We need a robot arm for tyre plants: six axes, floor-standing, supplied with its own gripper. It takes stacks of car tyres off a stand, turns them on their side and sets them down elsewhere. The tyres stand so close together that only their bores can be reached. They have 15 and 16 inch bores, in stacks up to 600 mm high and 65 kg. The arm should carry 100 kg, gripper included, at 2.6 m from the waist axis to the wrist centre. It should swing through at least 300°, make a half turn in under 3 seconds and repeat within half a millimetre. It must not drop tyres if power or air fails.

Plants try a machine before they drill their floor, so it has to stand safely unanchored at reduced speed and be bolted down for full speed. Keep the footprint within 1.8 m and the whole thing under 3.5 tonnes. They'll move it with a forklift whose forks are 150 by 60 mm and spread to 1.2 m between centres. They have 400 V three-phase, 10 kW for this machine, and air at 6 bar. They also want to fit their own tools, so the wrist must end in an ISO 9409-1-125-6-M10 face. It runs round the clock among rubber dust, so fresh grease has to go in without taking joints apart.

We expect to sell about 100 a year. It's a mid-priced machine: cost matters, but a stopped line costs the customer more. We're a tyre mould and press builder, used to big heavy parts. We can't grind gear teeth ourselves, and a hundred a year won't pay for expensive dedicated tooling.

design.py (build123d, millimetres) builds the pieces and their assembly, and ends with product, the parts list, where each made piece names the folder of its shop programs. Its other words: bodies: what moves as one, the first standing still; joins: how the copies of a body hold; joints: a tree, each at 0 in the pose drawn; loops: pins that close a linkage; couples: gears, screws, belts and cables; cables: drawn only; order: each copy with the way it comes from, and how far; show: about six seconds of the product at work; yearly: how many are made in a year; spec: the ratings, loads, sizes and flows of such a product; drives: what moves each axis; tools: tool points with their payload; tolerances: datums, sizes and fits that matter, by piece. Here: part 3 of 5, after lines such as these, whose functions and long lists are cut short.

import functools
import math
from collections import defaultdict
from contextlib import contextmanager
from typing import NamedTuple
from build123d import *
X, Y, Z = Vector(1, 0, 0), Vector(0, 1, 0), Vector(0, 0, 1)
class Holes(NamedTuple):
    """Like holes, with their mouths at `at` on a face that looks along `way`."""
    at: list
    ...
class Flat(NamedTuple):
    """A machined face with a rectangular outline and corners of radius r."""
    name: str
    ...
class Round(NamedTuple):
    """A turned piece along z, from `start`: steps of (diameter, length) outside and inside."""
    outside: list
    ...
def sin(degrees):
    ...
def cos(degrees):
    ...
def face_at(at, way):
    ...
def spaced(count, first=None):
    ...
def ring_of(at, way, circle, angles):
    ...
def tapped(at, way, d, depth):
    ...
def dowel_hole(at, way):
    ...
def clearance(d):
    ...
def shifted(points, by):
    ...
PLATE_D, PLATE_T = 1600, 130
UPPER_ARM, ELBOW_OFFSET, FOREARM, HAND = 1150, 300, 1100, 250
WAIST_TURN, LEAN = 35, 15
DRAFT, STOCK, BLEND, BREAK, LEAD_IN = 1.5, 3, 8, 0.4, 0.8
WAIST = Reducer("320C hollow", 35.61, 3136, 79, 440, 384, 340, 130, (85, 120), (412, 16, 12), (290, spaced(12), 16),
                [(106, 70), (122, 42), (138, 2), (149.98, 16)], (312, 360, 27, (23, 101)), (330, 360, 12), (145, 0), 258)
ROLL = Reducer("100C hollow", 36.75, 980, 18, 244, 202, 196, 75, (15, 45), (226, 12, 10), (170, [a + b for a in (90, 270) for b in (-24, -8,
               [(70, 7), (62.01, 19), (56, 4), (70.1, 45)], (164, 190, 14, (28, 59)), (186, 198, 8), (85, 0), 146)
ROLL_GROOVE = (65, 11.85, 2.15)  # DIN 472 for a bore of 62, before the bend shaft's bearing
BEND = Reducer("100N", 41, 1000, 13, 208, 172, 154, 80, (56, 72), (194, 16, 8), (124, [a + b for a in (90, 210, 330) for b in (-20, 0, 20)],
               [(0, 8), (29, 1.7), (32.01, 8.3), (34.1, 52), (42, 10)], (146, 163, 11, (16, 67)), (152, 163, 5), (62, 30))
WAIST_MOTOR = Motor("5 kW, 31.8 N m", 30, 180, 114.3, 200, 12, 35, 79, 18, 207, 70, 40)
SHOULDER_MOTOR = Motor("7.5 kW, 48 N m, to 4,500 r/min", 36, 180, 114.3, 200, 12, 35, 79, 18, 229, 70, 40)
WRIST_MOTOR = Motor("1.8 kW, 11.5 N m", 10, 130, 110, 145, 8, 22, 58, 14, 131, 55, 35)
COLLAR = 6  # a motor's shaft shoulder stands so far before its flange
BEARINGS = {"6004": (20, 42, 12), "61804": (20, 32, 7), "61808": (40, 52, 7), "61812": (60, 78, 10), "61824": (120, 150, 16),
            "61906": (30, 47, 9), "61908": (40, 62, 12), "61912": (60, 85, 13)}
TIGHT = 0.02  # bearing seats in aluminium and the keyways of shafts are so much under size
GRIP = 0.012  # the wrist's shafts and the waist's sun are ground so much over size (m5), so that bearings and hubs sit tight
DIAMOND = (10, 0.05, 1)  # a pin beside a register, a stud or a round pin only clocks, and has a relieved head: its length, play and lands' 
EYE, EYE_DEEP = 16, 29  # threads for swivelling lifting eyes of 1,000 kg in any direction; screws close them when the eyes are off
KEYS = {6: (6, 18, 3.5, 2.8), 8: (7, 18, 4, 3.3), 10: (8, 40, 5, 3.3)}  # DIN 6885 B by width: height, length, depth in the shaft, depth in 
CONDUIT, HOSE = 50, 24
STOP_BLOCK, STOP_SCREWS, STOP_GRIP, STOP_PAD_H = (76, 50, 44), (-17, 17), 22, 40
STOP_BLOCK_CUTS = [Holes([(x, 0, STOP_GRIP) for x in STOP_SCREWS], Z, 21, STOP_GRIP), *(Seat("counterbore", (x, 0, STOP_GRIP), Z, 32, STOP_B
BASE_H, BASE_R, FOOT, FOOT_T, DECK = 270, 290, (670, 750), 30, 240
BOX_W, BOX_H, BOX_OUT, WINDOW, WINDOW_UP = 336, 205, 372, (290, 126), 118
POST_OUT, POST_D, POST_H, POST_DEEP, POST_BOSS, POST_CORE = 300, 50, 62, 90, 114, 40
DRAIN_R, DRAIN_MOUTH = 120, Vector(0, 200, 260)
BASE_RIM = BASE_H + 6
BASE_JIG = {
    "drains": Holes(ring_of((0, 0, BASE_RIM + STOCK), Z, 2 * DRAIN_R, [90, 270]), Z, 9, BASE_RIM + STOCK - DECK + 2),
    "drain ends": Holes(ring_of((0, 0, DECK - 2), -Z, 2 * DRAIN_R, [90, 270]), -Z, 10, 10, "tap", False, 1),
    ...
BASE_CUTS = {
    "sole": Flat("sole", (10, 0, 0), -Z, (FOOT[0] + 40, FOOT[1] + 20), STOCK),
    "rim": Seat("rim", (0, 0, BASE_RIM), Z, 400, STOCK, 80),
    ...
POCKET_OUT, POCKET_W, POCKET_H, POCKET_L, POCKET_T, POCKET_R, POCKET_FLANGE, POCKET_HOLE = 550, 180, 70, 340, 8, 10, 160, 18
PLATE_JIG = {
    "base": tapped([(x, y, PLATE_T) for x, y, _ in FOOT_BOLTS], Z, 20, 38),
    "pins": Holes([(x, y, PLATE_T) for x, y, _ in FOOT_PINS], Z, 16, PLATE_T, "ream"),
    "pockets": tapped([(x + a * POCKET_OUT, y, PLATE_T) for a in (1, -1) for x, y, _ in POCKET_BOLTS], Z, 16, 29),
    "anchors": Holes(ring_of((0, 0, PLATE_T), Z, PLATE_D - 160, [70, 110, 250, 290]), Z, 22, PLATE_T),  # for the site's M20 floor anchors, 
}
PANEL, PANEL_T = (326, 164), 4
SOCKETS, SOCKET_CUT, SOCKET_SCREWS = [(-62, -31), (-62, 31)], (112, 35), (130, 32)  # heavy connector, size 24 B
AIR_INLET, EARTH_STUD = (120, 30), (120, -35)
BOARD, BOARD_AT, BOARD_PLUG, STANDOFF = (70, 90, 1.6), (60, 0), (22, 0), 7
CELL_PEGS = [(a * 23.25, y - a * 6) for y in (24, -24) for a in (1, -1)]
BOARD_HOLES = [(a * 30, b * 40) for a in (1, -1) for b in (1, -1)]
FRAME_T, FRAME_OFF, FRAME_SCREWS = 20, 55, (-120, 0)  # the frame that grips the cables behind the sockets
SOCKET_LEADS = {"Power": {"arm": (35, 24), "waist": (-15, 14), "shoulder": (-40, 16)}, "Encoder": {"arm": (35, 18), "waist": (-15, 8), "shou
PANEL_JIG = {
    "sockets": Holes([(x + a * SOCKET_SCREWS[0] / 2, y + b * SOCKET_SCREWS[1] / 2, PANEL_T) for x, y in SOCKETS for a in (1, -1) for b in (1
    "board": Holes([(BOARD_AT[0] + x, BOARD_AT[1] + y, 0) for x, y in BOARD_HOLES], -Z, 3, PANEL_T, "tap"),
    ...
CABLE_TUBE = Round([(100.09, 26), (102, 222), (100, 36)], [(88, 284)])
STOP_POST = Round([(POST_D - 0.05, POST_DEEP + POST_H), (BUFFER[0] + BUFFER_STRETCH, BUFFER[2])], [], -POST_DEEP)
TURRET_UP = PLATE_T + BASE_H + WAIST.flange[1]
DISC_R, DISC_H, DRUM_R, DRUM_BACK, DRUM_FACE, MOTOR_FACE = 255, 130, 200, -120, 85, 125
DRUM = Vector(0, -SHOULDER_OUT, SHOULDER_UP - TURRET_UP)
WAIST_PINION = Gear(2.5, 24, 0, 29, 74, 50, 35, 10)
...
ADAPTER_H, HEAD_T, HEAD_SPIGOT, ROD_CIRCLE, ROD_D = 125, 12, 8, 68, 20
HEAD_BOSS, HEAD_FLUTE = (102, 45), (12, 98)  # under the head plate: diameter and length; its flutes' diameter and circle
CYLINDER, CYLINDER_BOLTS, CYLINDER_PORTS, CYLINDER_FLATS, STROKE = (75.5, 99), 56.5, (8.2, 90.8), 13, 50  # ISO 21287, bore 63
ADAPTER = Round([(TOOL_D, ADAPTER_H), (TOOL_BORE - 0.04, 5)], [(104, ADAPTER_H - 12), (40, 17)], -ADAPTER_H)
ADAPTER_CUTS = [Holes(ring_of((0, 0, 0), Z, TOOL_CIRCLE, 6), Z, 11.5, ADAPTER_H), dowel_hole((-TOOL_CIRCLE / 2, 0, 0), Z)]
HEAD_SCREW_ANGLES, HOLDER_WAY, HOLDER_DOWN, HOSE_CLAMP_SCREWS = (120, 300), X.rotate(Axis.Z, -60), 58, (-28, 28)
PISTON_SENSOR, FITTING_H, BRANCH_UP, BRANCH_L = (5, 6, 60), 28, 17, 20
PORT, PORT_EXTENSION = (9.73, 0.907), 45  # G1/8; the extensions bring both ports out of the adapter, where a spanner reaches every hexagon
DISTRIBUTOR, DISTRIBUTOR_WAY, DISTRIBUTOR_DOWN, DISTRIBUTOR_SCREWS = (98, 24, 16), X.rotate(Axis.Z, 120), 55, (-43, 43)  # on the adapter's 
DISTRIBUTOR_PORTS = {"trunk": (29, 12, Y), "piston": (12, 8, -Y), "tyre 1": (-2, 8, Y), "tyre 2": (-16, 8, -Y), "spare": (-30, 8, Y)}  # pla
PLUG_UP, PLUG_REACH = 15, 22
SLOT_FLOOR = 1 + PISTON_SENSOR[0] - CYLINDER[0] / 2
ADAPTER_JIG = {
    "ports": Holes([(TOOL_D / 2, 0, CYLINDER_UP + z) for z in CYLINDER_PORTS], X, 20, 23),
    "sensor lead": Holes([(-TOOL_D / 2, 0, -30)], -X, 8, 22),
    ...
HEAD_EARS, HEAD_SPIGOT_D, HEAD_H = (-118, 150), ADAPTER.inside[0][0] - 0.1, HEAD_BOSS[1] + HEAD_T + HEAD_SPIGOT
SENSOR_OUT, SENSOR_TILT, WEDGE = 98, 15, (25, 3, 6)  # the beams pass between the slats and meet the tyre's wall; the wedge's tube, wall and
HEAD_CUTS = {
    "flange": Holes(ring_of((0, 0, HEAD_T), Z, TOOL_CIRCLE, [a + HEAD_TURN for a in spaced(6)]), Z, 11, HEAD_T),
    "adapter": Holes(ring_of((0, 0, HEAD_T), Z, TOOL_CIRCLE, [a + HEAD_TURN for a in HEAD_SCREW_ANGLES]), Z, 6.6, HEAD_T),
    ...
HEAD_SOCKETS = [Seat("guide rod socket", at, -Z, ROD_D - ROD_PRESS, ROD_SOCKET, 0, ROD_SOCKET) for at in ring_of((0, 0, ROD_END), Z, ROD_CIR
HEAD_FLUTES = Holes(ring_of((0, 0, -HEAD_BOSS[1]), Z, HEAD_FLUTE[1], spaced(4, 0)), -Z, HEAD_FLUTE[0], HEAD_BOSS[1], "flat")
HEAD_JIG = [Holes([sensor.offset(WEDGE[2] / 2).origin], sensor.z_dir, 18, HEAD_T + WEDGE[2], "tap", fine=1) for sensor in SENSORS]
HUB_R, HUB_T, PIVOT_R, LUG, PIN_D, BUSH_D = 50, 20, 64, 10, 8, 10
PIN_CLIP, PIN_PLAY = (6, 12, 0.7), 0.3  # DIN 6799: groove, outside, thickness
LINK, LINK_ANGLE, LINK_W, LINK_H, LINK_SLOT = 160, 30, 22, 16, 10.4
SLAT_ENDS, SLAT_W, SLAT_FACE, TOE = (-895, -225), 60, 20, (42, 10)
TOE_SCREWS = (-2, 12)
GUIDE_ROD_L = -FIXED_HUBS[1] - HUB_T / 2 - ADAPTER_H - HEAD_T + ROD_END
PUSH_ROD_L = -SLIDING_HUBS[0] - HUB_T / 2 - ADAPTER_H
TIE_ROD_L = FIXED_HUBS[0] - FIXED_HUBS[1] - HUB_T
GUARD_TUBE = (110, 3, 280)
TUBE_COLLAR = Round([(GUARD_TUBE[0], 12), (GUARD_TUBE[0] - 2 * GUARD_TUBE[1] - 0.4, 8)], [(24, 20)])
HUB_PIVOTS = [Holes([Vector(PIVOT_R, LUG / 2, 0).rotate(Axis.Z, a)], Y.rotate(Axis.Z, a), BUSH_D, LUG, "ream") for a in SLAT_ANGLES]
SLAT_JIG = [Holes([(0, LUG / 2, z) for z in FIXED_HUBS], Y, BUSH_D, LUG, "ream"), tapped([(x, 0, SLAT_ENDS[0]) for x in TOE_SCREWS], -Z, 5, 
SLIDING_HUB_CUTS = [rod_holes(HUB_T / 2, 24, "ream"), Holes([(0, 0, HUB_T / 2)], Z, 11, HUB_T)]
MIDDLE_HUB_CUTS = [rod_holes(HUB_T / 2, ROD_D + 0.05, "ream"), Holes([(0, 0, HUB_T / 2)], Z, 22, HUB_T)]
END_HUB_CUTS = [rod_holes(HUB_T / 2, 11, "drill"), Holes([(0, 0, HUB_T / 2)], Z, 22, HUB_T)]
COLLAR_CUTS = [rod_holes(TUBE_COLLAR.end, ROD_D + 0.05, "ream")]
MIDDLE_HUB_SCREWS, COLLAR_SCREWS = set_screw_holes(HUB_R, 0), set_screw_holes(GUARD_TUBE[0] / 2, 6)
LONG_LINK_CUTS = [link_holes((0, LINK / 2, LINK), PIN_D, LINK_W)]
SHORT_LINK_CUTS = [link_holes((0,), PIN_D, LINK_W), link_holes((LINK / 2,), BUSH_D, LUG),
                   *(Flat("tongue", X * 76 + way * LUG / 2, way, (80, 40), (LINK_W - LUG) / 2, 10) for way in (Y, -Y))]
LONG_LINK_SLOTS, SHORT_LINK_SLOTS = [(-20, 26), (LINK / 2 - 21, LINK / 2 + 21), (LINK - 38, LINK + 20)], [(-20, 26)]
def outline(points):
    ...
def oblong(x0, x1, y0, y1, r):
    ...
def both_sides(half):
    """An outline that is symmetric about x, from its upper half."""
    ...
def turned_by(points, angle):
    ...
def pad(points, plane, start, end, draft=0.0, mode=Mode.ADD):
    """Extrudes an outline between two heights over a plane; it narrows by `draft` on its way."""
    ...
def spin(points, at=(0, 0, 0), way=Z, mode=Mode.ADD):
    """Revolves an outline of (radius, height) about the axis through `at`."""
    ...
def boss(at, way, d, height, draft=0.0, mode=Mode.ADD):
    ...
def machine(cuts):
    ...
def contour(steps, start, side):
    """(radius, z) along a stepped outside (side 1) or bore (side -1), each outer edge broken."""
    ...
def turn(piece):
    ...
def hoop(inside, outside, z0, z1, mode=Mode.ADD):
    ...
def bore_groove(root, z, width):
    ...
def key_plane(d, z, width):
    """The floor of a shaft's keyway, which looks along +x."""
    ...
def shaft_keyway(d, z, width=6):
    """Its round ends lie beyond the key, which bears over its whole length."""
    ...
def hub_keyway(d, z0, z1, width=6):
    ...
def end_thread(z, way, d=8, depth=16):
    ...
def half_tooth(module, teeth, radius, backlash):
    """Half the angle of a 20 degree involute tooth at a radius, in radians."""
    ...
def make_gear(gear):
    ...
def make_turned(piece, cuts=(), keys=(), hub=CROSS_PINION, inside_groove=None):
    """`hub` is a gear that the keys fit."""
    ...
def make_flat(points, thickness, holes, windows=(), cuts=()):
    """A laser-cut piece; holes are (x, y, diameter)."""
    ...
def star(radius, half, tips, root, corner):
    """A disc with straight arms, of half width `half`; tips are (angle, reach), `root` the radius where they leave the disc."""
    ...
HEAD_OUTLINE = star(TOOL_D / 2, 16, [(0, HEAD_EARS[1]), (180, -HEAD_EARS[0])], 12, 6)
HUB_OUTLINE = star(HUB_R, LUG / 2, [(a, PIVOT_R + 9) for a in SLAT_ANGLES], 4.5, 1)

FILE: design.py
def make_head_plate():
    with BuildPart() as plate:
        pad(HEAD_OUTLINE, Plane.XY, 0, HEAD_T)
        for (d, height), z, way in (((HEAD_SPIGOT_D, HEAD_SPIGOT), HEAD_T, Z), (HEAD_BOSS, 0, -Z)):
            spin([(0, 0), (d / 2, 0), (d / 2, height - LEAD_IN), (d / 2 - LEAD_IN, height), (0, height)], (0, 0, z), way)
        machine([*HEAD_SOCKETS, HEAD_FLUTES])
        machine(HEAD_CUTS)
        machine(HEAD_JIG)
    return plate.part


def make_sensor_wedge():
    d, wall, height = WEDGE
    with BuildPart() as wedge:
        hoop(d - 2 * wall, d, -height, height)
        split(bisect_by=Plane.XY.rotated((0, SENSOR_TILT, 0)))
    return wedge.part


def make_hub(cuts):
    with BuildPart() as hub:
        pad(HUB_OUTLINE, Plane.XY, -HUB_T / 2, HUB_T / 2)
        machine(cuts + HUB_PIVOTS)
    return hub.part


def link_outline(length):
    return oblong(-LINK_H / 2, length + LINK_H / 2, -LINK_H / 2, LINK_H / 2, LINK_H / 2)


def make_link(length, slots, cuts):
    with BuildPart() as link:
        pad(link_outline(length), Plane.XZ, -LINK_W / 2, LINK_W / 2)
        for x0, x1 in slots:
            pad(oblong(x0, x1, -LINK_SLOT / 2, LINK_SLOT / 2, LINK_SLOT / 2), Plane.XY, -LINK_H, LINK_H, mode=Mode.SUBTRACT)
        machine(cuts)
    return link.part


def make_long_link():
    return make_link(LINK, LONG_LINK_SLOTS, LONG_LINK_CUTS)


def make_short_link():
    return make_link(LINK / 2, SHORT_LINK_SLOTS, SHORT_LINK_CUTS)


SLAT_SECTION = both_sides([(SLAT_FACE, 6), (SLAT_FACE - 1, 18), (SLAT_FACE - 3, SLAT_W / 2), (SLAT_FACE - 8, SLAT_W / 2), (SLAT_FACE - 7, LUG / 2), (-LINK_H / 2, LUG / 2)])
TOE_OUTLINE = both_sides([(TOE[0] - LINK_H / 2, SLAT_W / 2, 8), (8, SLAT_W / 2, 2), (8, 7, 5), (-LINK_H / 2 - 1, 7, 2)])
TOE_HOLES = Holes([(x, 0, TOE[1]) for x in TOE_SCREWS], Z, 5.5, TOE[1])


def make_slat():
    with BuildPart() as slat:
        pad(SLAT_SECTION, Plane.XY, *SLAT_ENDS)
        machine(SLAT_JIG)
    return slat.part


def make_toe():
    return make_flat(TOE_OUTLINE, TOE[1], [], cuts=[TOE_HOLES])


def rod_threads(length):
    return [end_thread(0, -Z, 10, 20), end_thread(length, Z, 10, 20)]


def make_rod(length):
    return make_turned(Round([(ROD_D, length)]), rod_threads(length))


def make_guard_tube():
    d, wall, length = GUARD_TUBE
    return make_ring(d - 2 * wall, d, length)


def make_ring(inside, outside, width):
    with BuildPart() as ring:
        hoop(inside, outside, 0, width)
    return ring.part


# ---- Gears, shafts and other round pieces
def make_waist_pinion():
    return make_gear(WAIST_PINION)


def make_centre_gear():
    return make_gear(CENTRE_GEAR)


def make_roll_pinion():
    return make_gear(ROLL_PINION)


def make_roll_wheel():
    return make_gear(ROLL_WHEEL)


def make_bend_pinion():
    return make_gear(BEND_PINION)


def make_bend_wheel():
    return make_gear(BEND_WHEEL)


def make_flange_pinion():
    return make_gear(FLANGE_PINION)


def make_flange_wheel():
    return make_gear(FLANGE_WHEEL)


def make_cross_pinion():
    return make_gear(CROSS_PINION)


def make_bend_idler():
    return make_gear(BEND_IDLER)


def make_bend_gear():
    return make_gear(BEND_GEAR)


def make_flange_idler():
    return make_gear(FLANGE_IDLER)


def make_flange_gear():
    return make_gear(FLANGE_GEAR)


def make_cable_tube():
    return make_turned(CABLE_TUBE)


def make_stop_post():
    return make_turned(STOP_POST)


def make_bevel_spacer():
    return make_turned(BEVEL_SPACER)


def make_mitre_spacer():
    return make_turned(MITRE_SPACER)


def make_cartridge_spacer():
    return make_turned(CARTRIDGE_SPACER)


def make_wheel_spacer():
    return make_turned(WHEEL_SPACER)


def make_roll_shaft():
    return make_turned(ROLL_SHAFT, keys=SHAFT_KEYS["Roll"], hub=ROLL_WHEEL)


def make_bend_shaft():
    return make_turned(BEND_SHAFT, keys=SHAFT_KEYS["Bend"], hub=BEND_WHEEL, inside_groove=BEND_SHAFT_GROOVE)


def make_flange_shaft():
    return make_turned(FLANGE_SHAFT, [end_thread(FLANGE_SHAFT.start, -Z)], SHAFT_KEYS["Flange"])


def make_bevel_shaft():
    return make_turned(BEVEL_SHAFT, [end_thread(BEVEL_SHAFT.start, -Z), end_thread(BEVEL_SHAFT.end, Z)], BEVEL_SHAFT_KEYS)


def make_idler_stud():
    return make_turned(IDLER_STUD)


def make_tool_flange():
    return make_turned(TOOL_FLANGE, [*TOOL_FLANGE_CUTS, *TOOL_FLANGE_JIG.values()])


def make_adapter():
    return make_turned(ADAPTER, [*ADAPTER_CUTS, *ADAPTER_JIG.values()])


def make_tube_collar():
    return make_turned(TUBE_COLLAR, COLLAR_CUTS + COLLAR_SCREWS)


def make_sliding_hub():
    return make_hub(SLIDING_HUB_CUTS)


def make_middle_hub():
    return make_hub(MIDDLE_HUB_CUTS + MIDDLE_HUB_SCREWS)


def make_end_hub():
    return make_hub(END_HUB_CUTS)


def make_guide_rod():
    return make_rod(GUIDE_ROD_L)


def make_push_rod():
    return make_rod(PUSH_ROD_L)


def make_tie_rod():
    return make_rod(TIE_ROD_L)


# ---- Bought pieces
CAP_HEADS = {3: (5.5, 2.5), 4: (7, 3), 5: (8.5, 4), 6: (10, 5), 8: (13, 6), 10: (16, 8), 12: (18, 10), 16: (24, 14), 20: (30, 17)}  # head, socket
END_WASHERS = {8: (9, 28, 3), 12: (13.5, 44, 4)}  # DIN 440
WASHERS = {10: (10.5, 20, 2), 12: (13, 24, 2.5)}  # ISO 7089, 300 HV
CORD, CORD_GROOVE = 2, (2.8, 1.6)  # O-rings: cord; width and depth of the face groove


def hexagon(across):
    return [(across / 2 / cos(30) * cos(a), across / 2 / cos(30) * sin(a)) for a in spaced(6, 0)]


def square(side, r):
    return oblong(-side / 2, side / 2, -side / 2, side / 2, r)


def shank(d, length):
    tip = min(0.12 * d, 0.6)
    return [(0, -length), (d / 2 - tip, -length), (d / 2, tip - length), (d / 2, 0)]

def make_cap_screw(d, length):
    head, socket = CAP_HEADS[d]
    with BuildPart() as screw:
        spin(shank(d, length) + [(head / 2, 0), (head / 2, 0.9 * d), (head / 2 - 0.1 * d, d), (0, d)])
        pad(hexagon(socket), Plane.XY, 0.45 * d, d, mode=Mode.SUBTRACT)
    return screw.part


def make_button_screw():
    with BuildPart() as screw:
        spin(shank(8, 16) + [(7, 0), (7, 0.7), (6.2, 3.2, 4), (3, 4.4), (0, 4.4)])
        pad(hexagon(5), Plane.XY, 1.5, 4.4, mode=Mode.SUBTRACT)
    return screw.part


def make_stud(d, length, socket=0):
    with BuildPart() as stud:
        spin(shank(d, length) + [(0, 0)])
        if socket:
            pad(hexagon(socket), Plane.XY, -1.3 * socket, 0, mode=Mode.SUBTRACT)
    return stud.part


def make_dowel(d, length):
    with BuildPart() as pin:
        spin([(0, 0), (0.4 * d, 0), (d / 2, 0.1 * d), (d / 2, length - 0.1 * d), (0.4 * d, length), (0, length)])
    return pin.part


def make_diamond_pin(d, length):
    """Its head bears along y and is free along x; its shank (p6) is pressed in, so that it stays as it is turned."""
    head, play, land = DIAMOND
    with BuildPart() as pin:
        add(make_dowel(d + TIGHT, length))
        hoop(d - play, 2 * d, length - head, length, Mode.SUBTRACT)
        for side in (1, -1):
            pad([(side * d / 3, 0), (side * land / 2, d / 2), (side * d, d / 2), (side * d, -d / 2), (side * land / 2, -d / 2)], Plane.XY, length - head, length, mode=Mode.SUBTRACT)
    return pin.part


def make_key(width):
    with BuildPart() as key:
        Box(KEYS[width][1], width, KEYS[width][0], align=(Align.CENTER, Align.CENTER, Align.MIN))
    return key.part


def make_pivot_pin():
    """Its head lies under z = 0."""
    groove, _, thickness = PIN_CLIP
    return make_turned(Round([(12, 2), (PIN_D, LINK_W + 3)], [], -2, [(groove, LINK_W + PIN_PLAY, thickness + 0.04)]))


def make_circlip(inside, outside, thickness, gap=5):
    with BuildPart() as clip:
        hoop(inside, outside, 0, thickness)
        pad(both_sides([(0, gap / 2), (-outside, gap / 2)]), Plane.XY, 0, thickness, mode=Mode.SUBTRACT)
    return clip.part


def make_o_ring(bore):
    with BuildPart() as seal:
        Torus((bore + CORD) / 2, CORD / 2)
    return seal.part


def o_ring_groove(bore, z, side):
    width, depth = CORD_GROOVE
    hoop(bore + CORD - width, bore + CORD + width, z, z + side * depth, Mode.SUBTRACT)


def make_lip_seal(d, od, width):
    r, rim = d / 2, od / 2
    with BuildPart() as seal:
        spin([(r + 1, 0), (rim, 0), (rim, width), (rim - 2, width), (rim - 2, 2), (r + 3, 2), (r + 3, width - 1), (r + 1, width - 1), (r, width - 2), (r, width - 2.5)])
    return seal.part


def make_grease_plug():
    with BuildPart() as plug:
        spin(shank(10, 8) + [(7, 0), (7, 3), (0, 3)])
        pad(hexagon(5), Plane.XY, -2, 3, mode=Mode.SUBTRACT)
    return plug.part


def make_inner_ring(size):
    bore, od, width = BEARINGS[size]
    with BuildPart() as ring:
        hoop(bore, bore + 0.32 * (od - bore), 0, width)
    return ring.part


def make_outer_ring(size):
    """With the balls and their cage."""
    bore, od, width = BEARINGS[size]
    seal, land = (bore + 0.32 * (od - bore)) / 2 + 0.02, (bore + 0.68 * (od - bore)) / 2
    with BuildPart() as ring:
        spin([(seal, 0.3), (land, 0.3), (land, 0), (od / 2 - 0.3, 0), (od / 2, 0.3), (od / 2, width - 0.3), (od / 2 - 0.3, width), (land, width), (land, width - 0.3), (seal, width - 0.3)])
    return ring.part


def make_reducer_case(unit):
    (f0, f1), (circle, count, thread), (_, seat, width, rows) = unit.flange, unit.case_bolts, unit.main
    r, rim, pins = unit.body / 2 - 0.02, unit.od / 2, seat / 2 - width / 3
    with BuildPart() as case:
        spin([(seat / 2, 9), (r - 1, 9), (r, 10), (r, f0), (rim - 1, f0), (rim, f0 + 1), (rim, f1 - 1), (rim - 1, f1), (r, f1), (r, unit.length - 1), (r - 1, unit.length), (seat / 2, unit.length),
              (seat / 2, rows[1]), (pins, rows[1]), (pins, rows[0] + width), (seat / 2, rows[0] + width)])
        boss((0, 0, 0), Z, unit.seal[1], rows[0] - 1, mode=Mode.SUBTRACT)
        o_ring_groove(unit.body + 4, *((f0, 1) if unit is BEND else (f1, -1)))
        machine([Holes(ring_of((0, 0, f1), Z, circle, count), Z, clearance(thread), f1 - f0)])
    return case.part


def make_main_bearing(unit):
    bore, seat, width, _ = unit.main
    return make_turned(Round([(seat, width)], [(bore + 0.06, width)]))


def carrier_pin(unit):
    return dowel_hole((X * unit.pin[0]).rotate(Axis.Z, unit.pin[1]), -Z)


def make_reducer_carrier(unit):
    (circle, angles, thread), (bore, seat, width, rows) = unit.out_bolts, unit.main
    land, lip, top = unit.seal[0] / 2, seat / 2 - 0.5, rows[1] + width
    with BuildPart() as carrier:
        spin([(unit.out / 2 - 0.5, 0), (unit.out / 2 - 0.02, 0.5), (unit.out / 2 - 0.02, 8), (land, 8), (land, rows[0]), (bore / 2, rows[0]), (bore / 2, top), (lip, top), (lip, unit.length), *contour(unit.bore, 0, -1)[::-1]])
        for ring in unit.out_rings:
            o_ring_groove(ring, 0, 1)
        machine([carrier_pin(unit)])
        if unit is BEND:
            machine([Holes(ring_of((0, 0, unit.length), Z, circle, angles), Z, 20, 14, "flat"), Holes(ring_of((0, 0, unit.length), Z, circle, angles), Z, clearance(thread), unit.length)])
        else:
            machine([tapped(ring_of((0, 0, 0), -Z, circle, angles), -Z, thread, 2 * thread)])
        if unit is WAIST:
            machine([Holes([(0, DRAIN_R, 0)], -Z, 9, unit.length)])
        if unit is ROLL:
            bore_groove(*ROLL_GROOVE)
    return carrier.part


def make_waist_input():
    """The hollow sun gear, with the flange for the centre gear between its two journals."""
    seat = WAIST.flange[1] + CENTRE_GEAR_UP
    with BuildPart() as sun:
        turn(Round([(119, 42), (120 + GRIP, 16), (128, seat - 144), (176, 14), (CENTRE_GEAR.bore - 0.04, CENTRE_BEARING_UP - CENTRE_GEAR_UP), (120 + GRIP, 16)], [(108, 152)], 72))
        machine([Holes(shifted(CENTRE_SCREWS.at, Z * (seat - CENTRE_GEAR.width)), Z, 8, 14, "tap")])
    return sun.part


def make_input_gear(length):
    """A main reducer's sun gear, in the motor's frame."""
    socket = SHOULDER_MOTOR.reach - COLLAR + 1
    with BuildPart() as sun:
        turn(Round([(40, length - socket - 16), (58, socket + 16)], [(20, length - socket - 20), (13.5, 20), (SHOULDER_MOTOR.shaft, socket)], -COLLAR - length))
        hub_keyway(SHOULDER_MOTOR.shaft, -COLLAR - socket, -COLLAR, 10)
    return sun.part


def make_roll_input():
    floor = ROLL_SUN.end - ROLL_SUN.inside[-1][1]
    with BuildPart() as sun:
        turn(ROLL_SUN)
        hub_keyway(ROLL_WHEEL.bore, floor, ROLL_SUN.end, ROLL_WHEEL.key)
        o_ring_groove(ROLL_SUN_RING, floor, -1)
        machine(ROLL_SUN_SCREWS)
    return sun.part


def make_bend_input():
    return make_turned(BEND_SUN, keys=[BEND_SUN_KEY], hub=BEND_GEAR)


def make_flange_input():
    with BuildPart() as sun:
        turn(FLANGE_SUN)
        hub_keyway(20, 105, 126)
    return sun.part


def make_mitre_gear(size, front, back, bore, hub):
    """A ground Zerol bevel gear of 45 degrees, its apex at the origin; the bore runs from `front` to `back`."""
    module, teeth, width = size
    pitch = module * teeth / 2
    cone, inner = pitch / cos(45), 1 - width * cos(45) / pitch
    heel, toe = [((pitch - 1.25 * module * cos(45)) * f, (pitch + 1.25 * module * cos(45)) * f) for f in (1, inner)]
    flank = [(r * math.cos(a) - cone, r * math.sin(a)) for r in (cone + k * module for k in (1, 0.5, 0, -0.5, -1, -1.6)) for a in [half_tooth(module, teeth / cos(45), r, MITRE_BACKLASH)]]
    with BuildPart() as tooth:
        loft([Plane((pitch * f, 0, pitch * f), x_dir=X - Z, z_dir=X + Z) * outline([(x * f, y * f) for x, y in both_sides(flank)]) for f in (inner + 0.002, 0.998)])
    wall, length = (2, 3) if bore == 20 else (7, 6)
    nose = [(hub / 2, back - length), (bore / 2 + wall, back - length), (bore / 2 + wall, back)]
    with BuildPart() as gear:
        spin([(bore / 2, front), (toe[0] - 2.5, front), (toe[0] - 2.5, toe[1] + 2.5), toe, heel, (heel[0] - 2.5, heel[1] + 2.5), (hub / 2, heel[1] + 5), *nose, (bore / 2, back)])
        with PolarLocations(0, teeth):
            add(tooth.part)
        hub_keyway(bore, front, back)
    return gear.part


def motor_levels(motor):
    """Where the stack, the brake and the encoder end."""
    return motor.flange + motor.stack, motor.flange + motor.stack + motor.brake, motor.flange + motor.stack + motor.brake + motor.encoder


def motor_sockets(motor):
    """The power socket on the brake's housing and the signal socket on the encoder; both look along +x."""
    stack, brake, end = motor_levels(motor)
    return Vector(motor.side / 2 - 4, 0, (stack + brake) / 2), Vector(0.3 * motor.side + 2, 0, (brake + end) / 2)


def socket_threads(motor):
    return 40 if motor.side > WRIST_MOTOR.side else 23, 17


def plug_mouth(thread):
    return Vector(26 + thread / 2, 0, 15 + thread / 2)


def make_motor_stator(motor):
    half, top = motor.side / 2 - 2, motor_levels(motor)[0]
    notch = motor.circle / 2 * cos(45) - motor.screw - 1
    flutes = [(x, y + half * at) for at in (-0.28, 0.28) for x, y in ((half, -7), (half - 5, -4), (half - 5, 4), (half, 7))]
    with BuildPart() as stator:
        pad(square(motor.side, 0.1 * motor.side), Plane.XY, 0, motor.flange)
        pad([p for a in spaced(4, 0) for p in turned_by([(half, 4 - notch, 4), *flutes, (half, notch - 4, 4), (notch, notch, 8)], a)], Plane.XY, motor.flange, top)
        turn(Round([(motor.pilot - 0.03, 5)], [], -4))
        boss((0, 0, -5), Z, motor.shaft + 8.06, top + 6, mode=Mode.SUBTRACT)
        boss((0, 0, motor.flange + 8), Z, motor.side / 2 + 1.6, motor.stack - 28, mode=Mode.SUBTRACT)
        o_ring_groove(120, 0, 1)
        machine([Holes(ring_of((0, 0, motor.flange), Z, motor.circle, 4), Z, clearance(motor.screw), motor.flange)])
    return stator.part


def motor_key(motor):
    """Width and place of the key on a motor's shaft."""
    return (10, -42) if motor.shaft > 30 else (6, -34)


def make_motor_rotor(motor):
    journal = motor.shaft + 8
    with BuildPart() as rotor:
        turn(Round([(motor.shaft, motor.reach - COLLAR), (journal, COLLAR + motor.flange + 8.05), (motor.side / 2, motor.stack - 28.1), (journal, 20.05), (20, motor.brake), (10, 15)], [], -motor.reach))
        shaft_keyway(motor.shaft, motor_key(motor)[1], motor_key(motor)[0])
        machine([end_thread(-motor.reach, -Z, motor.screw, 26)])
    return rotor.part


def make_motor_brake(motor):
    (low, high, _), half = motor_levels(motor), motor.side / 2 - 4
    with BuildPart() as brake:
        pad([p for a in spaced(4, 0) for p in turned_by([(half, -0.42 * half, 6), (half, 0.42 * half, 6)], a)], Plane.XY, low, high)
        boss((0, 0, low), Z, 21, motor.brake, mode=Mode.SUBTRACT)
        boss(motor_sockets(motor)[0], X, socket_threads(motor)[0], 12)
    return brake.part


def make_motor_encoder(motor):
    (_, low, high), r = motor_levels(motor), 0.3 * motor.side
    with BuildPart() as encoder:
        spin([(11, low), (r, low), (r, high, 5), (0, high), (0, low + 17), (11, low + 17)])
        boss(motor_sockets(motor)[1], -X, 22, 8)
        boss(motor_sockets(motor)[1], X, socket_threads(motor)[1], 12)
    return encoder.part


def make_angled_plug(thread):
    """Its nut screws onto a socket along z; the cable leaves along +x."""
    reach, _, up = plug_mouth(thread)
    with BuildPart() as plug:
        spin([(thread / 2, 0), (thread / 2 + 3, 0), (thread / 2 + 3, 14), (thread / 2 + 1, 14), (thread / 2 + 1, thread + 19, 4), (0, thread + 19), (0, 13), (thread / 2, 13)])
        spin([(0, 0), (thread / 2 - 1, 0), (thread / 2 - 1, reach - 8), (thread / 2 - 3, reach), (0, reach)], (0, 0, up), X)
    return plug.part


def make_heavy_socket():
    with BuildPart() as socket:
        pad(oblong(-70, 70, -22, 22, 5), Plane.XY, 0, 4)
        pad(oblong(-59, 59, -20, 20, 6), Plane.XY, 4, 28)
        pad(oblong(-55, 55, -17, 17, 3), Plane.XY, -14, 0)
        pad(oblong(-55, 55, -16, 16, 3), Plane.XY, 16, 28, mode=Mode.SUBTRACT)
        machine([Holes([(a * SOCKET_SCREWS[0] / 2, b * SOCKET_SCREWS[1] / 2, 4) for a in (1, -1) for b in (1, -1)], Z, 4.5, 4)])
    return socket.part


def make_fitting(thread, under, across, nose, height, bore):
    """A screw-in socket, port or switch: thread, hexagon and nose."""
    with BuildPart() as fitting:
        spin(shank(thread, under) + [(nose / 2, 1), (nose / 2, height), (0, height)])
        pad(hexagon(across), Plane.XY, 0, 5)
        if bore:
            boss((0, 0, 3), Z, bore, height, mode=Mode.SUBTRACT)
    return fitting.part


def make_port_fitting():
    """On a cylinder's port: the hose enters a swivelling branch along -x, and the pilot line the nose."""
    with BuildPart() as fitting:
        add(make_fitting(PORT[0], 6, 14, 13.5, FITTING_H, 0))
        boss((0, 0, BRANCH_UP - 8), Z, 18, 16)
        boss((0, 0, BRANCH_UP), -X, 15, BRANCH_L)
    return fitting.part


def make_port_extension():
    with BuildPart() as extension:
        spin(shank(PORT[0], 6) + [(0, 0)])
        pad(hexagon(14), Plane.XY, 0, PORT_EXTENSION)
        machine([Holes([Z * PORT_EXTENSION], Z, PORT[0], 7.5, "flat"), Holes([Z * PORT_EXTENSION], Z, 6, PORT_EXTENSION + 6)])
    return extension.part


def make_sensor_distributor():
    length, width, height = DISTRIBUTOR
    sockets = [Holes([(x, 0, height)], Z, d, 8, "flat") for x, d, _ in DISTRIBUTOR_PORTS.values()]
    return make_flat(oblong(-length / 2, length / 2, -width / 2, width / 2, 4), height, [(x, 0, 4.5) for x in DISTRIBUTOR_SCREWS], cuts=sockets)


def make_socket_cap(thread):
    with BuildPart() as cap:
        spin(shank(thread, 6) + [(thread / 2 + 1.5, 0), (thread / 2 + 1.5, 7, 0.5), (0, 7)])
    return cap.part


def make_sensor_plug(thread):
    """Its ring screws into a socket along z; the moulded-on lead leaves along +x."""
    with BuildPart() as plug:
        add(make_socket_cap(thread))
        spin([(0, 0), (thread / 2 + 1, 0), (thread / 2 + 1, PLUG_UP + thread / 2 + 3, 2), (0, PLUG_UP + thread / 2 + 3)])
        boss((0, 0, PLUG_UP), X, thread, PLUG_REACH, 2)
    return plug.part


def make_air_inlet():
    """A tee on a blind stud: the shop's line plugs onto its branch, and the robot's hose leaves from its nose."""
    with BuildPart() as tee:
        add(make_fitting(16, 10, 27, 24, 36, 0))
        spin([(0, 0), (9, 0), (9, 22), (6, 22), (6, 42), (0, 42)], (0, 0, 20), X)
        boss((0, 0, 14), Z, 13, 22, mode=Mode.SUBTRACT)
        boss((0, 0, 20), X, 7.2, 42, mode=Mode.SUBTRACT)
    return tee.part


def make_earth_lug():
    with BuildPart() as lug:
        pad(both_sides([(20, 3), (8, 3), (4, 6, 4), (-6, 6, 6)]), Plane.XY, 0, 1)
        boss((11, 0, 3.5), X, 7, 12)
        boss((0, 0, 0), Z, 6.4, 1, mode=Mode.SUBTRACT)
    return lug.part


def make_nut():
    with BuildPart() as nut:
        pad(hexagon(10), Plane.XY, 0, 5.2)
        boss((0, 0, 0), Z, 6, 5.2, mode=Mode.SUBTRACT)
    return nut.part


def make_cable_gland():
    with BuildPart() as gland:
        add(make_fitting(25, 9, 30, 27, 26, 0))
        boss((0, 0, -9), Z, 17, 35, mode=Mode.SUBTRACT)
    return gland.part


def make_stop_pad(stops):
    with BuildPart() as buffer:
        Box(stops.pad, STOP_BLOCK[1], STOP_PAD_H, align=(Align.MIN, Align.CENTER, Align.MAX))
        fillet(buffer.edges().filter_by(Axis.X), 4)
    return buffer.part


def make_cable_frame():
    leads = [Holes([(x + along, -y, FRAME_T)], Z, d, FRAME_T) for (x, y), kind in zip(SOCKETS, SOCKET_LEADS.values()) for along, d in kind.values()]
    return make_flat(oblong(FRAME_SCREWS[0] - 9, FRAME_SCREWS[1] + 9, -48, 50, 6), FRAME_T, [(x, 0, 6.6) for x in FRAME_SCREWS], cuts=leads)


def riser_size(lead):
    return CONDUIT if lead == "arm" else SOCKET_LEADS[lead[1]][lead[0]][1]


def make_cable_collar():
    """It turns with the turret, and holds the cables clear of the standing tube."""
    with BuildPart() as collar:
        pad(star(61, 9, [(a, 79) for a in COLLAR_EARS], 4, 4), Plane.XY, 0, 6)
        boss((0, 0, 0), Z, 120, COLLAR_H, DRAFT)
        boss((0, 0, 0), Z, 108, COLLAR_H - 12, mode=Mode.SUBTRACT)
        machine([Holes([(*at, COLLAR_H)], Z, riser_size(lead), 12) for lead, at in RISERS.items()])
        machine([Holes(shifted(TURRET_JIG["collar"].at, Z * (6 - COLLAR_UP)), Z, 6.6, 6)])
    return collar.part


def make_tube_liner():
    """Its bell mouth lies under z = 0."""
    r = CABLE_TUBE.inside[0][0] / 2
    with BuildPart() as liner:
        spin([(r - 2, -8, 7), (r + 8, -8, 2), (r + 8, 0), (r, 0), (r, 39), (r - 1, 40), (r - 2, 36)])
    return liner.part


CLAMP_H, SMALL_CLAMP_H, HOSE_PITCH, TOOL_LINES = 66, 22, 14, (10, 10, 8)


def make_conduit_clamp():
    with BuildPart() as clamp:
        pad(oblong(CLAMP_SCREWS[0] - 11, CLAMP_SCREWS[1] + 11, 0, CLAMP_H, 3), Plane.YZ, -17, 17)
        machine([Holes([(17, 0, CLAMP_H / 2)], X, CONDUIT + 1, 34), Holes([(17, HOSE_BESIDE, CLAMP_H / 2)], X, HOSE + 1, 34), Holes([(0, y, CLAMP_H) for y in CLAMP_SCREWS], Z, 9, CLAMP_H),
                 Holes([(0, y, CLAMP_H) for y in CLAMP_SCREWS], Z, 14, 8, "flat")])
    return clamp.part


def make_hose_clamp(width, bores):
    with BuildPart() as clamp:
        pad(oblong(-37, 37, 0, SMALL_CLAMP_H, 3), Plane.YZ, -width / 2, width / 2)
        machine([Holes([(width / 2, k * HOSE_PITCH, SMALL_CLAMP_H / 2)], X, d, width) for k, d in enumerate(bores, -1)])
        machine([Holes([(0, y, SMALL_CLAMP_H) for y in HOSE_CLAMP_SCREWS], Z, 6.6, SMALL_CLAMP_H)])
    return clamp.part


def make_conduit_holder():
    return make_turned(Round([(68, 30), (124, 6), (70, 10)], [(CONDUIT + 8, 46)], -30), [Holes(ring_of((0, 0, 6), Z, 104, [0, 180]), Z, 6.6, 6)])


def make_gripper_valve():
    with BuildPart() as valve:
        pad(oblong(-20, 20, -37, 37, 4), Plane.XY, 0, 8)
        pad(oblong(-45, 45, -20, 20, 3), Plane.XY, 8, 44)
        pad(oblong(-35, 5, -16, 16, 5), Plane.XY, 44, 74)
        machine([Holes([(0, y, 8) for y in HOSE_CLAMP_SCREWS], Z, 6.6, 8)])
    return valve.part


def gland_foot(lead):
    way, along, up, _ = GLANDS[lead]
    return Vector(way.X * JUNCTION[0] / 2 or along, way.Y * JUNCTION[1] / 2 or along, up)


def make_junction_box():
    """The conduit's cables only fan out in it, unbroken, each through a split gland; the fixing screws lie in wells outside the sealed room."""
    w, l, h = JUNCTION
    wells = [p - JUNCTION_AT + Z * h for p in ELBOW_CUTS["junction"].at]
    with BuildPart() as box:
        for less, low, high in ((0, 0, h - 8), (1, h - 8, h - 7), (0, h - 7, h)):  # body, gasket, lid
            pad(oblong(less - w / 2, w / 2 - less, less - l / 2, l / 2 - less, 8), Plane.XY, low, high)
        fillet(box.edges().group_by(Axis.Z)[-1], 4)
        for lead, (way, _, _, d) in GLANDS.items():
            spin([(0, 0), (d / 2 + 4, 0), (d / 2 + 4, 6), (d / 2 + 3, 6), (d / 2 + 3, GLAND_L, 2), (0, GLAND_L)], gland_foot(lead), way)
        machine([Holes(wells, Z, 12, h - 9, "flat"), Holes(wells, Z, 6.6, h)])
    return box.part


def make_piston_sensor():
    """It slides into the cylinder's T-slot, along x, and is jammed there by its set screw."""
    depth, width, length = PISTON_SENSOR
    return make_flat(oblong(-length / 2, length / 2, -width / 2, width / 2, 1), depth, [(0, 0, 3)])


def make_cylinder_body():
    (side, length), half = CYLINDER, PISTON_SENSOR[1] / 2 + 0.05
    with BuildPart() as body:
        pad(square(side, 9), Plane.XY, 0, length)
        boss((0, 0, 0), Z, 16.06, 80, mode=Mode.SUBTRACT)
        pad(both_sides([(SLOT_FLOOR, half), (1 - side / 2, half), (1 - side / 2, 2), (-side / 2, 2)]), Plane.XY, 0, length, mode=Mode.SUBTRACT)
        machine([tapped(ring_of((0, 0, 0), -Z, CYLINDER_BOLTS * math.sqrt(2), 4), -Z, 8, 16), Holes([(side / 2, 0, z) for z in CYLINDER_PORTS], X, PORT[0], 7.5, "flat")])
    return body.part


def make_cylinder_rod():
    flats = [Flat("spanner flat", way * CYLINDER_FLATS / 2 - Z * HEAD_SPIGOT, way, (16, 12), 2, 1) for way in (X, -X)]
    return make_turned(Round([(16, 80 + HEAD_SPIGOT)], [], -HEAD_SPIGOT), [end_thread(-HEAD_SPIGOT, -Z, 10), *flats])


def make_battery_board():
    w, h, t = BOARD
    return make_flat([(-w / 2, -h / 2), (w / 2, -h / 2), (w / 2, h / 2), (-w / 2, h / 2)], t, [(x, y, 3.2) for x, y in BOARD_HOLES] + [(x, y, 2.6) for x, y in CELL_PEGS])


# ---- The plan of assembly: each copy is placed, given to a body and entered in the order as it is fitted
PLACES, BODIES, WHERE = defaultdict(list), defaultdict(list), {}
ORDER, JOINS, JOINTS, COUPLES, LOOPS, DRIVES, PLUGS = [[]], [], [], [], [], {}, {}
FLIP = Rot(180, 0, 0)


def point(frame, at=(0, 0, 0)):
    return (frame * Pos(Vector(at))).position


def heading(frame, way=Z):
    return point(frame, way) - point(frame)


def listed(vector):
    return [round(v, 6) for v in vector]


def on(frame, at, way=Z, x=None):
    return frame * (face_at(at, way) if x is None else Plane(at, x_dir=x, z_dir=way)).location


def enter(piece, place, body):
    PLACES[piece].append(place)
    name = f"{piece}-{len(PLACES[piece])}"
    BODIES[body].append(name)
    WHERE[name] = place
    return name


def step(names, way, travel):
    ORDER[-1].append({"put": names, "from": listed(way), "travel": travel} if ORDER[-1] else {"put": names})
    return names


def fit(piece, place, body, travel=60, way=Z, pressed=None):
    """One copy, which comes from `way` of its own frame."""
    name, = step([enter(piece, place, body)], heading(place, way), travel)
    if pressed:
        JOINS.append([name, pressed, "press"])
    return name


def then_out(way):
    """The last step's way in has a second leg."""
    last = ORDER[-1][-1]
    last["path"] = [listed(Vector(last.pop("from")) * last.pop("travel")), listed(way)]


def fit_all(piece, places, body, travel):
    return step([enter(piece, place, body) for place in places], heading(places[0]), travel)


@contextmanager
def bench(name, way, travel):
    """What is fitted inside is built aside, and then put on as one."""
    ORDER.append([])
    yield
    steps = ORDER.pop()
    ORDER[-1] += [{"group": name, "steps": steps}, {"put": [f"@{name}"], "from": listed(way), "travel": travel}]


def screw(frame, holes, d, length, grip, body, singly=False, washers=False):
    """Cap screws in line with `holes`, their heads or washers `grip` over the mouths."""
    places = [on(frame, Vector(at) + holes.way * grip, holes.way) for at in holes.at]
    if washers:
        fit_all(f"Washer M{d}", places, body, 15)
        places = [place * Pos(0, 0, WASHERS[d][2]) for place in places]
    for batch in [[place] for place in places] if singly else [places]:
        fit_all(f"Screw M{d}x{length}", batch, body, length + 5)


def dowel(frame, hole, body, host, centre=(0, 0, 0)):
    """A diamond pin, free toward the `centre` of its register."""
    at = Vector(hole.at[0])
    fit("Diamond pin 10x20", on(frame, at - hole.way * 10, hole.way, at - Vector(centre)), body, 20, pressed=host)


def plug(frame, holes, body):
    fit_all("Grease plug", [on(frame, at, holes.way) for at in holes.at], body, 15)


def seal(host, holes, body):
    """Expanding plugs in the far ends of fixture holes that open into grease."""
    for at in holes.at:
        fit("Sealing plug", on(WHERE[host], at - holes.way * (holes.depth - 1.5), holes.way), body, holes.depth, pressed=host)


def blank(frame, holes, body):
    """Set screws, flush in the threads of lifting eyes."""
    fit_all(f"Set screw M{EYE}x20", [on(frame, at, holes.way) for at in holes.at], body, 25)


def earth(frame, holes, body, lead=None):
    """A lug on a serrated washer, under a screw of its own."""
    for piece, z in (("Lock washer", 0), ("Earth lug", 0.7)):
        fit(piece, on(frame, Vector(holes.at[0]) + holes.way * z, holes.way, lead), body, 15)
    screw(frame, holes, 6, 12, 1.7, body)


def hinge(name, parent, body, place, limits=None):
    JOINTS.append({"name": name, "type": "hinge", "on": parent, "moves": body, "at": listed(point(place)), "axis": listed(heading(place)), **({"range": limits} if limits else {})})


def runs(body, parent, place):
    hinge(body, parent, body, place)


def bearing(size, place, inner, outer, travel=40, way=Z):
    """inner, outer: the body of each ring and the copy that it is pressed on; a floating ring has none."""
    rings = [enter(f"Bearing {size} {ring} ring", place, body) for ring, (body, _) in (("inner", inner), ("outer", outer))]
    JOINS.extend([ring, seat, "press"] for ring, (_, seat) in zip(rings, (inner, outer)) if seat)
    step(rings, heading(place, way), travel)


def circlip(piece, place, body, host, travel=30, way=Z):
    JOINS.append([fit(piece, place, body, travel, way), host, "snap"])


def key(shaft, d, z, body, width=6, travel=8):
    fit(f"Key {width}", WHERE[shaft] * key_plane(d, z, width).location, body, travel)


def o_ring(bore, place, side, body, travel=10):
    """In the groove of a face that looks toward `side` of the place's z."""
    fit(f"O-ring {bore:g}", place * Pos(0, 0, side * (CORD / 2 - CORD_GROOVE[1])), body, travel, Z * side)


def end_screw(place, body, d=8, length=16):
    fit(f"End washer M{d}", place, body, 6)
    fit(f"Screw M{d}x{length}" if length > 16 else "Button screw M8x16", place * Pos(0, 0, END_WASHERS[d][2]), body, length + 2)


def tangent(place, at):
    return heading(place).cross(at - point(place)).normalized()


def meshed(place, teeth, mate, mate_teeth, at):
    """`place` turned about its axis until, at the pitch point, its teeth lie in the gaps of the gear placed at `mate`."""
    def bearing_of(frame):
        local = point(frame.inverse(), at)
        return math.degrees(math.atan2(local.Y, local.X))

    sense = round(tangent(place, at).dot(tangent(mate, at)))
    return place * Rot(0, 0, (bearing_of(place) + sense * (180 - bearing_of(mate) * mate_teeth) / teeth) % (360 / teeth))


def couple(follower, teeth, driver, driver_teeth, at):
    """Two gears in mesh; the one nearer to the motor follows."""
    follows, drive = (next(j for j in JOINTS if name in BODIES[j["moves"]]) for name in (follower, driver))
    ways = [Vector(j["axis"]).cross(at - Vector(j["at"])).normalized() for j in (follows, drive)]
    COUPLES.insert(0, {"follows": follows["name"], "drive": drive["name"], "ratio": round(ways[0].dot(ways[1])) * driver_teeth / teeth, "between": [follower, driver]})


def reducer(joint, name, unit, place, case_body, carrier_body, sun, sun_body, ratio, seal_side=1, turned=0):
    """A cycloidal unit with its O-rings and the dowel that clocks the link to it; its sun gear is fitted apart."""
    parts = [enter(f"{name} reducer case", place, case_body), enter(f"{name} reducer carrier", place * Rot(0, 0, turned), carrier_body)]
    parts += [enter(f"{name} reducer main bearing", place * Pos(0, 0, z), case_body) for z in unit.main[3]]
    parts += [enter(f"{name} reducer seal", place * Pos(0, 0, unit.main[3][0] - 1 - unit.seal[2]), case_body)]
    step(parts, Z, 10)
    o_ring(unit.body + 4, place * Pos(0, 0, unit.flange[seal_side > 0]), seal_side, case_body, 150)
    for ring in unit.out_rings:
        o_ring(ring, place, -1, carrier_body)
    dowel(WHERE[parts[1]], carrier_pin(unit), carrier_body, parts[1])
    COUPLES.insert(0, {"follows": sun_body, "drive": joint, "ratio": ratio, "between": [f"{sun}-1", parts[1]], "unit": True})


def motor(axis, name, unit, place, parent, rotor_place=None):
    """A servo motor with its key and O-ring; gives the rotor's body."""
    body = f"{axis} rotor"
    parts = [enter(f"{name} motor stator", place, parent), enter(f"{name} motor rotor", rotor_place or place, body), enter(f"{name} motor brake", place, parent), enter(f"{name} motor encoder", place, parent)]
    step(parts, Z, 10)
    runs(body, parent, place * Pos(0, 0, unit.flange))
    key(parts[1], unit.shaft, motor_key(unit)[1], body, motor_key(unit)[0])
    o_ring(120, place, -1, parent, 100)
    DRIVES[axis] = parts[:2]
    return body


def motor_screws(axis, unit, place, body, leads=(Z, Z)):
    """Four flange screws, and the two plugs, whose cables leave along `leads` of the motor's frame."""
    screw(place, Holes(ring_of((0, 0, 0), Z, unit.circle, 4), Z, unit.screw, 0), unit.screw, 35 if unit.screw > 8 else 30, unit.flange, body)
    for kind, at, d, lead in zip(("Power", "Encoder"), motor_sockets(unit), socket_threads(unit), leads):
        PLUGS[axis, kind] = (body, WHERE[fit(f"{kind} plug M{d}", on(place, at, X, lead), body, 15)] * Pos(plug_mouth(d)))


def cartridge(place, shaft_place, parent, body):
    """A bevel gear's shaft on two bearings in its sleeve."""
    shaft = fit("Bevel shaft", shaft_place, body)
    bearing("6004", place, (body, shaft), (parent, None), way=-Z)
    fit("Cartridge spacer", place, parent)
    bearing("6004", place * Pos(0, 0, CARTRIDGE_SPACER.end), (body, shaft), (parent, None))
    sleeve = fit("Cartridge", place, parent, 70, -Z)
    circlip("Bore circlip 42", place * Pos(0, 0, CARTRIDGE_GROOVE[1]), parent, sleeve)
    for z in BEVEL_SHAFT_KEYS:
        key(shaft, 20, z, body, travel=4.5)
        then_out(heading(shaft_place) * math.copysign(25, z))
    runs(body, parent, place * Pos(0, 0, 20))
    return shaft


def bevel_drive(place, shaft_place, parent, body, bevel, travel=90):
    """A cartridge with its bevel gear, whose copy it gives. A gear too large for the cartridge's bore is laid in first, from behind."""
    (module, teeth, _), front, back = BEVELS[bevel][:3]
    gear, laid_in = enter(bevel, shaft_place * Pos(0, 0, -back), body), module * teeth > CARTRIDGE.outside[0][0]
    lock = functools.partial(end_screw, shaft_place * Pos(0, 0, front - back) * FLIP, body, 8, 16 if back - front < 30 else 30)
    if laid_in:
        ORDER[-1].append({"put": [gear], "path": [listed(heading(place) * -module * teeth / 2), [0, 130, 0]]})
    with bench(body, heading(place), travel):
        JOINS.append([gear, cartridge(place, shaft_place, parent, body), "press"])
        if not laid_in:
            step([gear], -heading(place), 30)
            lock()
    screw(place, CARTRIDGE_CUTS[1], 5, 12, 0, parent)
    if laid_in:
        lock()
    return gear


def idler(piece, gear, seat, pinion, at):
    stud, body = fit("Idler stud", seat, "wrist", 20, pressed="Wrist housing-1"), piece.lower()
    with bench(body, heading(seat), 30):
        wheel = fit(piece, seat * Pos(0, 0, 10), body)
        bearing("6004", seat * Pos(0, 0, 12), ("wrist", None), (body, wheel))
    circlip("Shaft circlip 20", seat * Pos(0, 0, IDLER_STUD.grooves[0][1]), "wrist", stud)
    runs(body, "wrist", seat * Pos(0, 0, 18))
    couple(pinion, CROSS_PINION.teeth, wheel, gear.teeth, at)
    return wheel


FLOOR = Rot(0, 0, WAIST_TURN)
BASE = FLOOR * Pos(0, 0, PLATE_T)
TURRET = Pos(0, 0, TURRET_UP)
ALONG_ARM = Vector(0, -sin(LEAN), cos(LEAN))

ARM = on(TURRET, DRUM + X * ARM_FACE, -X, ALONG_ARM)
HOUSING = Pos(point(TURRET, DRUM) + ALONG_ARM * UPPER_ARM)
SHAFTS = on(HOUSING, BARREL, Y)
TUBE = on(HOUSING, BARREL + Y * ELBOW_FRONT, -Y, Z)
CENTRE = HOUSING * Pos(BARREL - Y * FOREARM)
TOOL = CENTRE * Pos(0, 0, -HAND)
FLANGE = TOOL * Rot(0, 0, FLANGE_TURN)
HOLDER_AT = on(FLANGE, HOLDER_WAY * TOOL_D / 2 - Z * HOLDER_DOWN, HOLDER_WAY, Z.cross(HOLDER_WAY))
PANEL_AT = on(BASE, (0, BOX_OUT, WINDOW_UP), Y)
BOARD_ON = on(PANEL_AT, (*BOARD_AT, -STANDOFF), -Z)
FRONT_AT = on(HOUSING, (0, ELBOW_FRONT, 0), -Y)
VALVE_AT, HOSE_CLAMP_AT = (on(TUBE, (FOREARM_PAD_UP, 0, z), X, Z) for z in FOREARM_PADS)


def build_waist():
    fit("Ballast plate", FLOOR, "base")
    for side in (1, -1):
        fit("Fork pocket", BASE * Pos(side * POCKET_OUT, 0, 0), "base")
    screw(FLOOR, PLATE_JIG["pockets"], 16, 30, POCKET_T, "base")
    place = BASE * Pos(0, 0, BASE_H)
    with bench("waist", Z, 100):
        fit("Turret", TURRET, "turret")
        fit("Lip seal 100", on(TURRET, (0, 0, DISC_H - 4), -Z), "turret", 20, -Z, "Turret-1")
        seal("Turret-1", TURRET_JIG["waist fixture holes"], "turret")
        seal("Turret-1", TURRET_JIG["shoulder fixture holes"], "turret")
        with bench("waist reducer", -Z, 130):
            upright = Pos(point(place))
            reducer("waist", "Waist", WAIST, upright, "turret", "base", "Waist reducer sun", "centre gear", -WAIST.ratio, turned=WAIST_TURN)
            with bench("centre gear", Z, 80):
                sun = fit("Waist reducer sun", upright, "centre gear")
                screw(WHERE[fit("Centre gear", TURRET * Pos(0, 0, CENTRE_GEAR_UP), "centre gear")], CENTRE_SCREWS, 8, 35, 0, "centre gear")
                bearing("61824", TURRET * Pos(0, 0, CENTRE_BEARING_UP), ("centre gear", sun), ("turret", None))
                bearing("61824", upright * Pos(0, 0, WAIST.length - BEARINGS["61824"][2]), ("centre gear", sun), ("base", "Waist reducer carrier-1"), 70, -Z)
        screw(TURRET, TURRET_CUTS["waist"], 12, 55, WAIST.flange[1] - WAIST.flange[0], "turret")
        with bench("base", -Z, 300):
            fit("Base", BASE, "base")
            fit("Cable tube", on(BASE, BASE_CUTS["tube seat"].at), "base", 40, pressed="Base-1")
            fit("Tube liner", BASE * Pos(0, 0, DECK - 3), "base", 45, -Z, "Cable tube-1")
            plug(BASE, BASE_JIG["drain ends"], "base")
            plug(BASE, BASE_JIG["outlet"], "base")
            earth(BASE, BASE_CUTS["earth"], "base", Y)
        screw(BASE, BASE_CUTS["reducer"], 16, 55, 0, "base")
    screw(BASE, BASE_CUTS["foot"], 20, 60, 0, "base", singly=True)
    for at in PLATE_JIG["pins"].at:
        fit("Dowel 16x50", on(FLOOR, Vector(at) - Z * 25), "base", pressed="Ballast plate-1")
    blank(BASE, BASE_CUTS["eyes"], "base")
    blank(TURRET, TURRET_JIG["eyes"], "turret")
    hinge("waist", "base", "turret", place * Pos(0, 0, WAIST.length / 2), [WAIST_TURN - 170, WAIST_TURN + 170])
    runs("centre gear", "turret", TURRET * Pos(0, 0, CENTRE_BEARING_UP))
    seat = on(TURRET, WAIST_MOTOR_AT, Z, X + Y)
    pitch = point(TURRET, WAIST_MOTOR_AT * CENTRE_GEAR.teeth / (CENTRE_GEAR.teeth + WAIST_PINION.teeth))
    geared_motor("waist", "Waist", WAIST_MOTOR, seat, "turret", "Waist pinion", WAIST_PINION, "Centre gear-1", CENTRE_GEAR, pitch, 25, (Y, Y))
    post = on(BASE, (POST_OUT, 0, BASE_RIM))
    fit("Stop post", post, "base", POST_DEEP + 10)
    fit("Set screw M10x25", on(BASE, Vector(BASE_JIG["post"].at[0]) - X * 1.025, X), "base", 30)
    fit("Stop buffer", post * Pos(0, 0, POST_H), "base", pressed="Stop post-1")
    with bench("connector plate", heading(PANEL_AT), 60):
        fit("Connector plate", PANEL_AT, "base")
        fit("Power socket", PANEL_AT * Pos(*SOCKETS[0], PANEL_T), "base")
        fit("Signal socket", PANEL_AT * Pos(*SOCKETS[1], PANEL_T), "base")
        screw(PANEL_AT, PANEL_JIG["sockets"], 4, 8, 4, "base")
        fit("Air inlet", PANEL_AT * Pos(*AIR_INLET, PANEL_T), "base")
        screw(PANEL_AT, PANEL_JIG["earth"], 6, 16, 0, "base")
        for piece, z in (("Lock washer", 0), ("Earth lug", 0.7), ("Nut M6", 1.7)):
            fit(piece, on(PANEL_AT, (*EARTH_STUD, -z), -Z, Y), "base", 15)
        fit_all("Board spacer", [on(PANEL_AT, at, -Z) for at in PANEL_JIG["board"].at], "base", 20)
        fit("Battery board", BOARD_ON, "base")
        screw(PANEL_AT, PANEL_JIG["board"], 3, 12, STANDOFF + BOARD[2], "base")
        fit_all("Frame spacer", [on(PANEL_AT, at, -Z) for at in PANEL_JIG["frame"].at], "base", 20)
        fit("Cable frame", on(PANEL_AT, -Z * FRAME_OFF, -Z), "base")
        screw(PANEL_AT, PANEL_JIG["frame"], 6, 80, FRAME_OFF + FRAME_T, "base")
    screw(BASE, BASE_JIG["panel"], 6, 16, PANEL_T, "base")
    fit("Cable collar", TURRET * Pos(0, 0, COLLAR_UP), "turret", 30)
    screw(TURRET, TURRET_JIG["collar"], 6, 16, 6, "turret")


def geared_motor(axis, name, unit, seat, parent, piece, pinion, wheel, gear, pitch, screw_length, leads):
    """A motor whose keyed pinion meshes with the copy `wheel`."""
    turned = meshed(seat, pinion.teeth, WHERE[wheel], gear.teeth, pitch)
    tip = turned * Pos(0, 0, -COLLAR - pinion.length)
    with bench(f"{axis} motor", heading(seat), 130):
        body = motor(axis, name, unit, seat, parent, turned)
        couple(fit(piece, tip, body, 90, -Z), pinion.teeth, wheel, gear.teeth, pitch)
        end_screw(tip * FLIP, body, unit.screw, screw_length)
    motor_screws(axis, unit, seat, parent, leads)


def direct_motor(axis, name, unit, seat, parent, leads):
    """A motor that carries its reducer's sun gear."""
    with bench(f"{axis} motor", heading(seat), 260):
        body = motor(axis, name, unit, seat, parent)
        fit(f"{axis.title()} reducer sun", seat, body, 90, -Z)
        fit("Screw M12x40", seat * Pos(0, 0, -unit.reach - 21) * FLIP, body, 160)
    motor_screws(axis, unit, seat, parent, leads)


def stop_blocks(frame, seats, axis, body):
    for k, seat in enumerate(seats, 1):
        place = frame * seat.location
        with bench(f"{axis} stop {k}", heading(place), 30):
            block = fit("Stop block", place, body)
            JOINS.append([fit(f"{axis.title()} stop pad", place * Pos(STOP_BLOCK[0] / 2, 0, STOP_BLOCK[2]), body, 10, X), block, "glue"])
        screw(place, STOP_BLOCK_CUTS[0], 20, 50, 0, body)
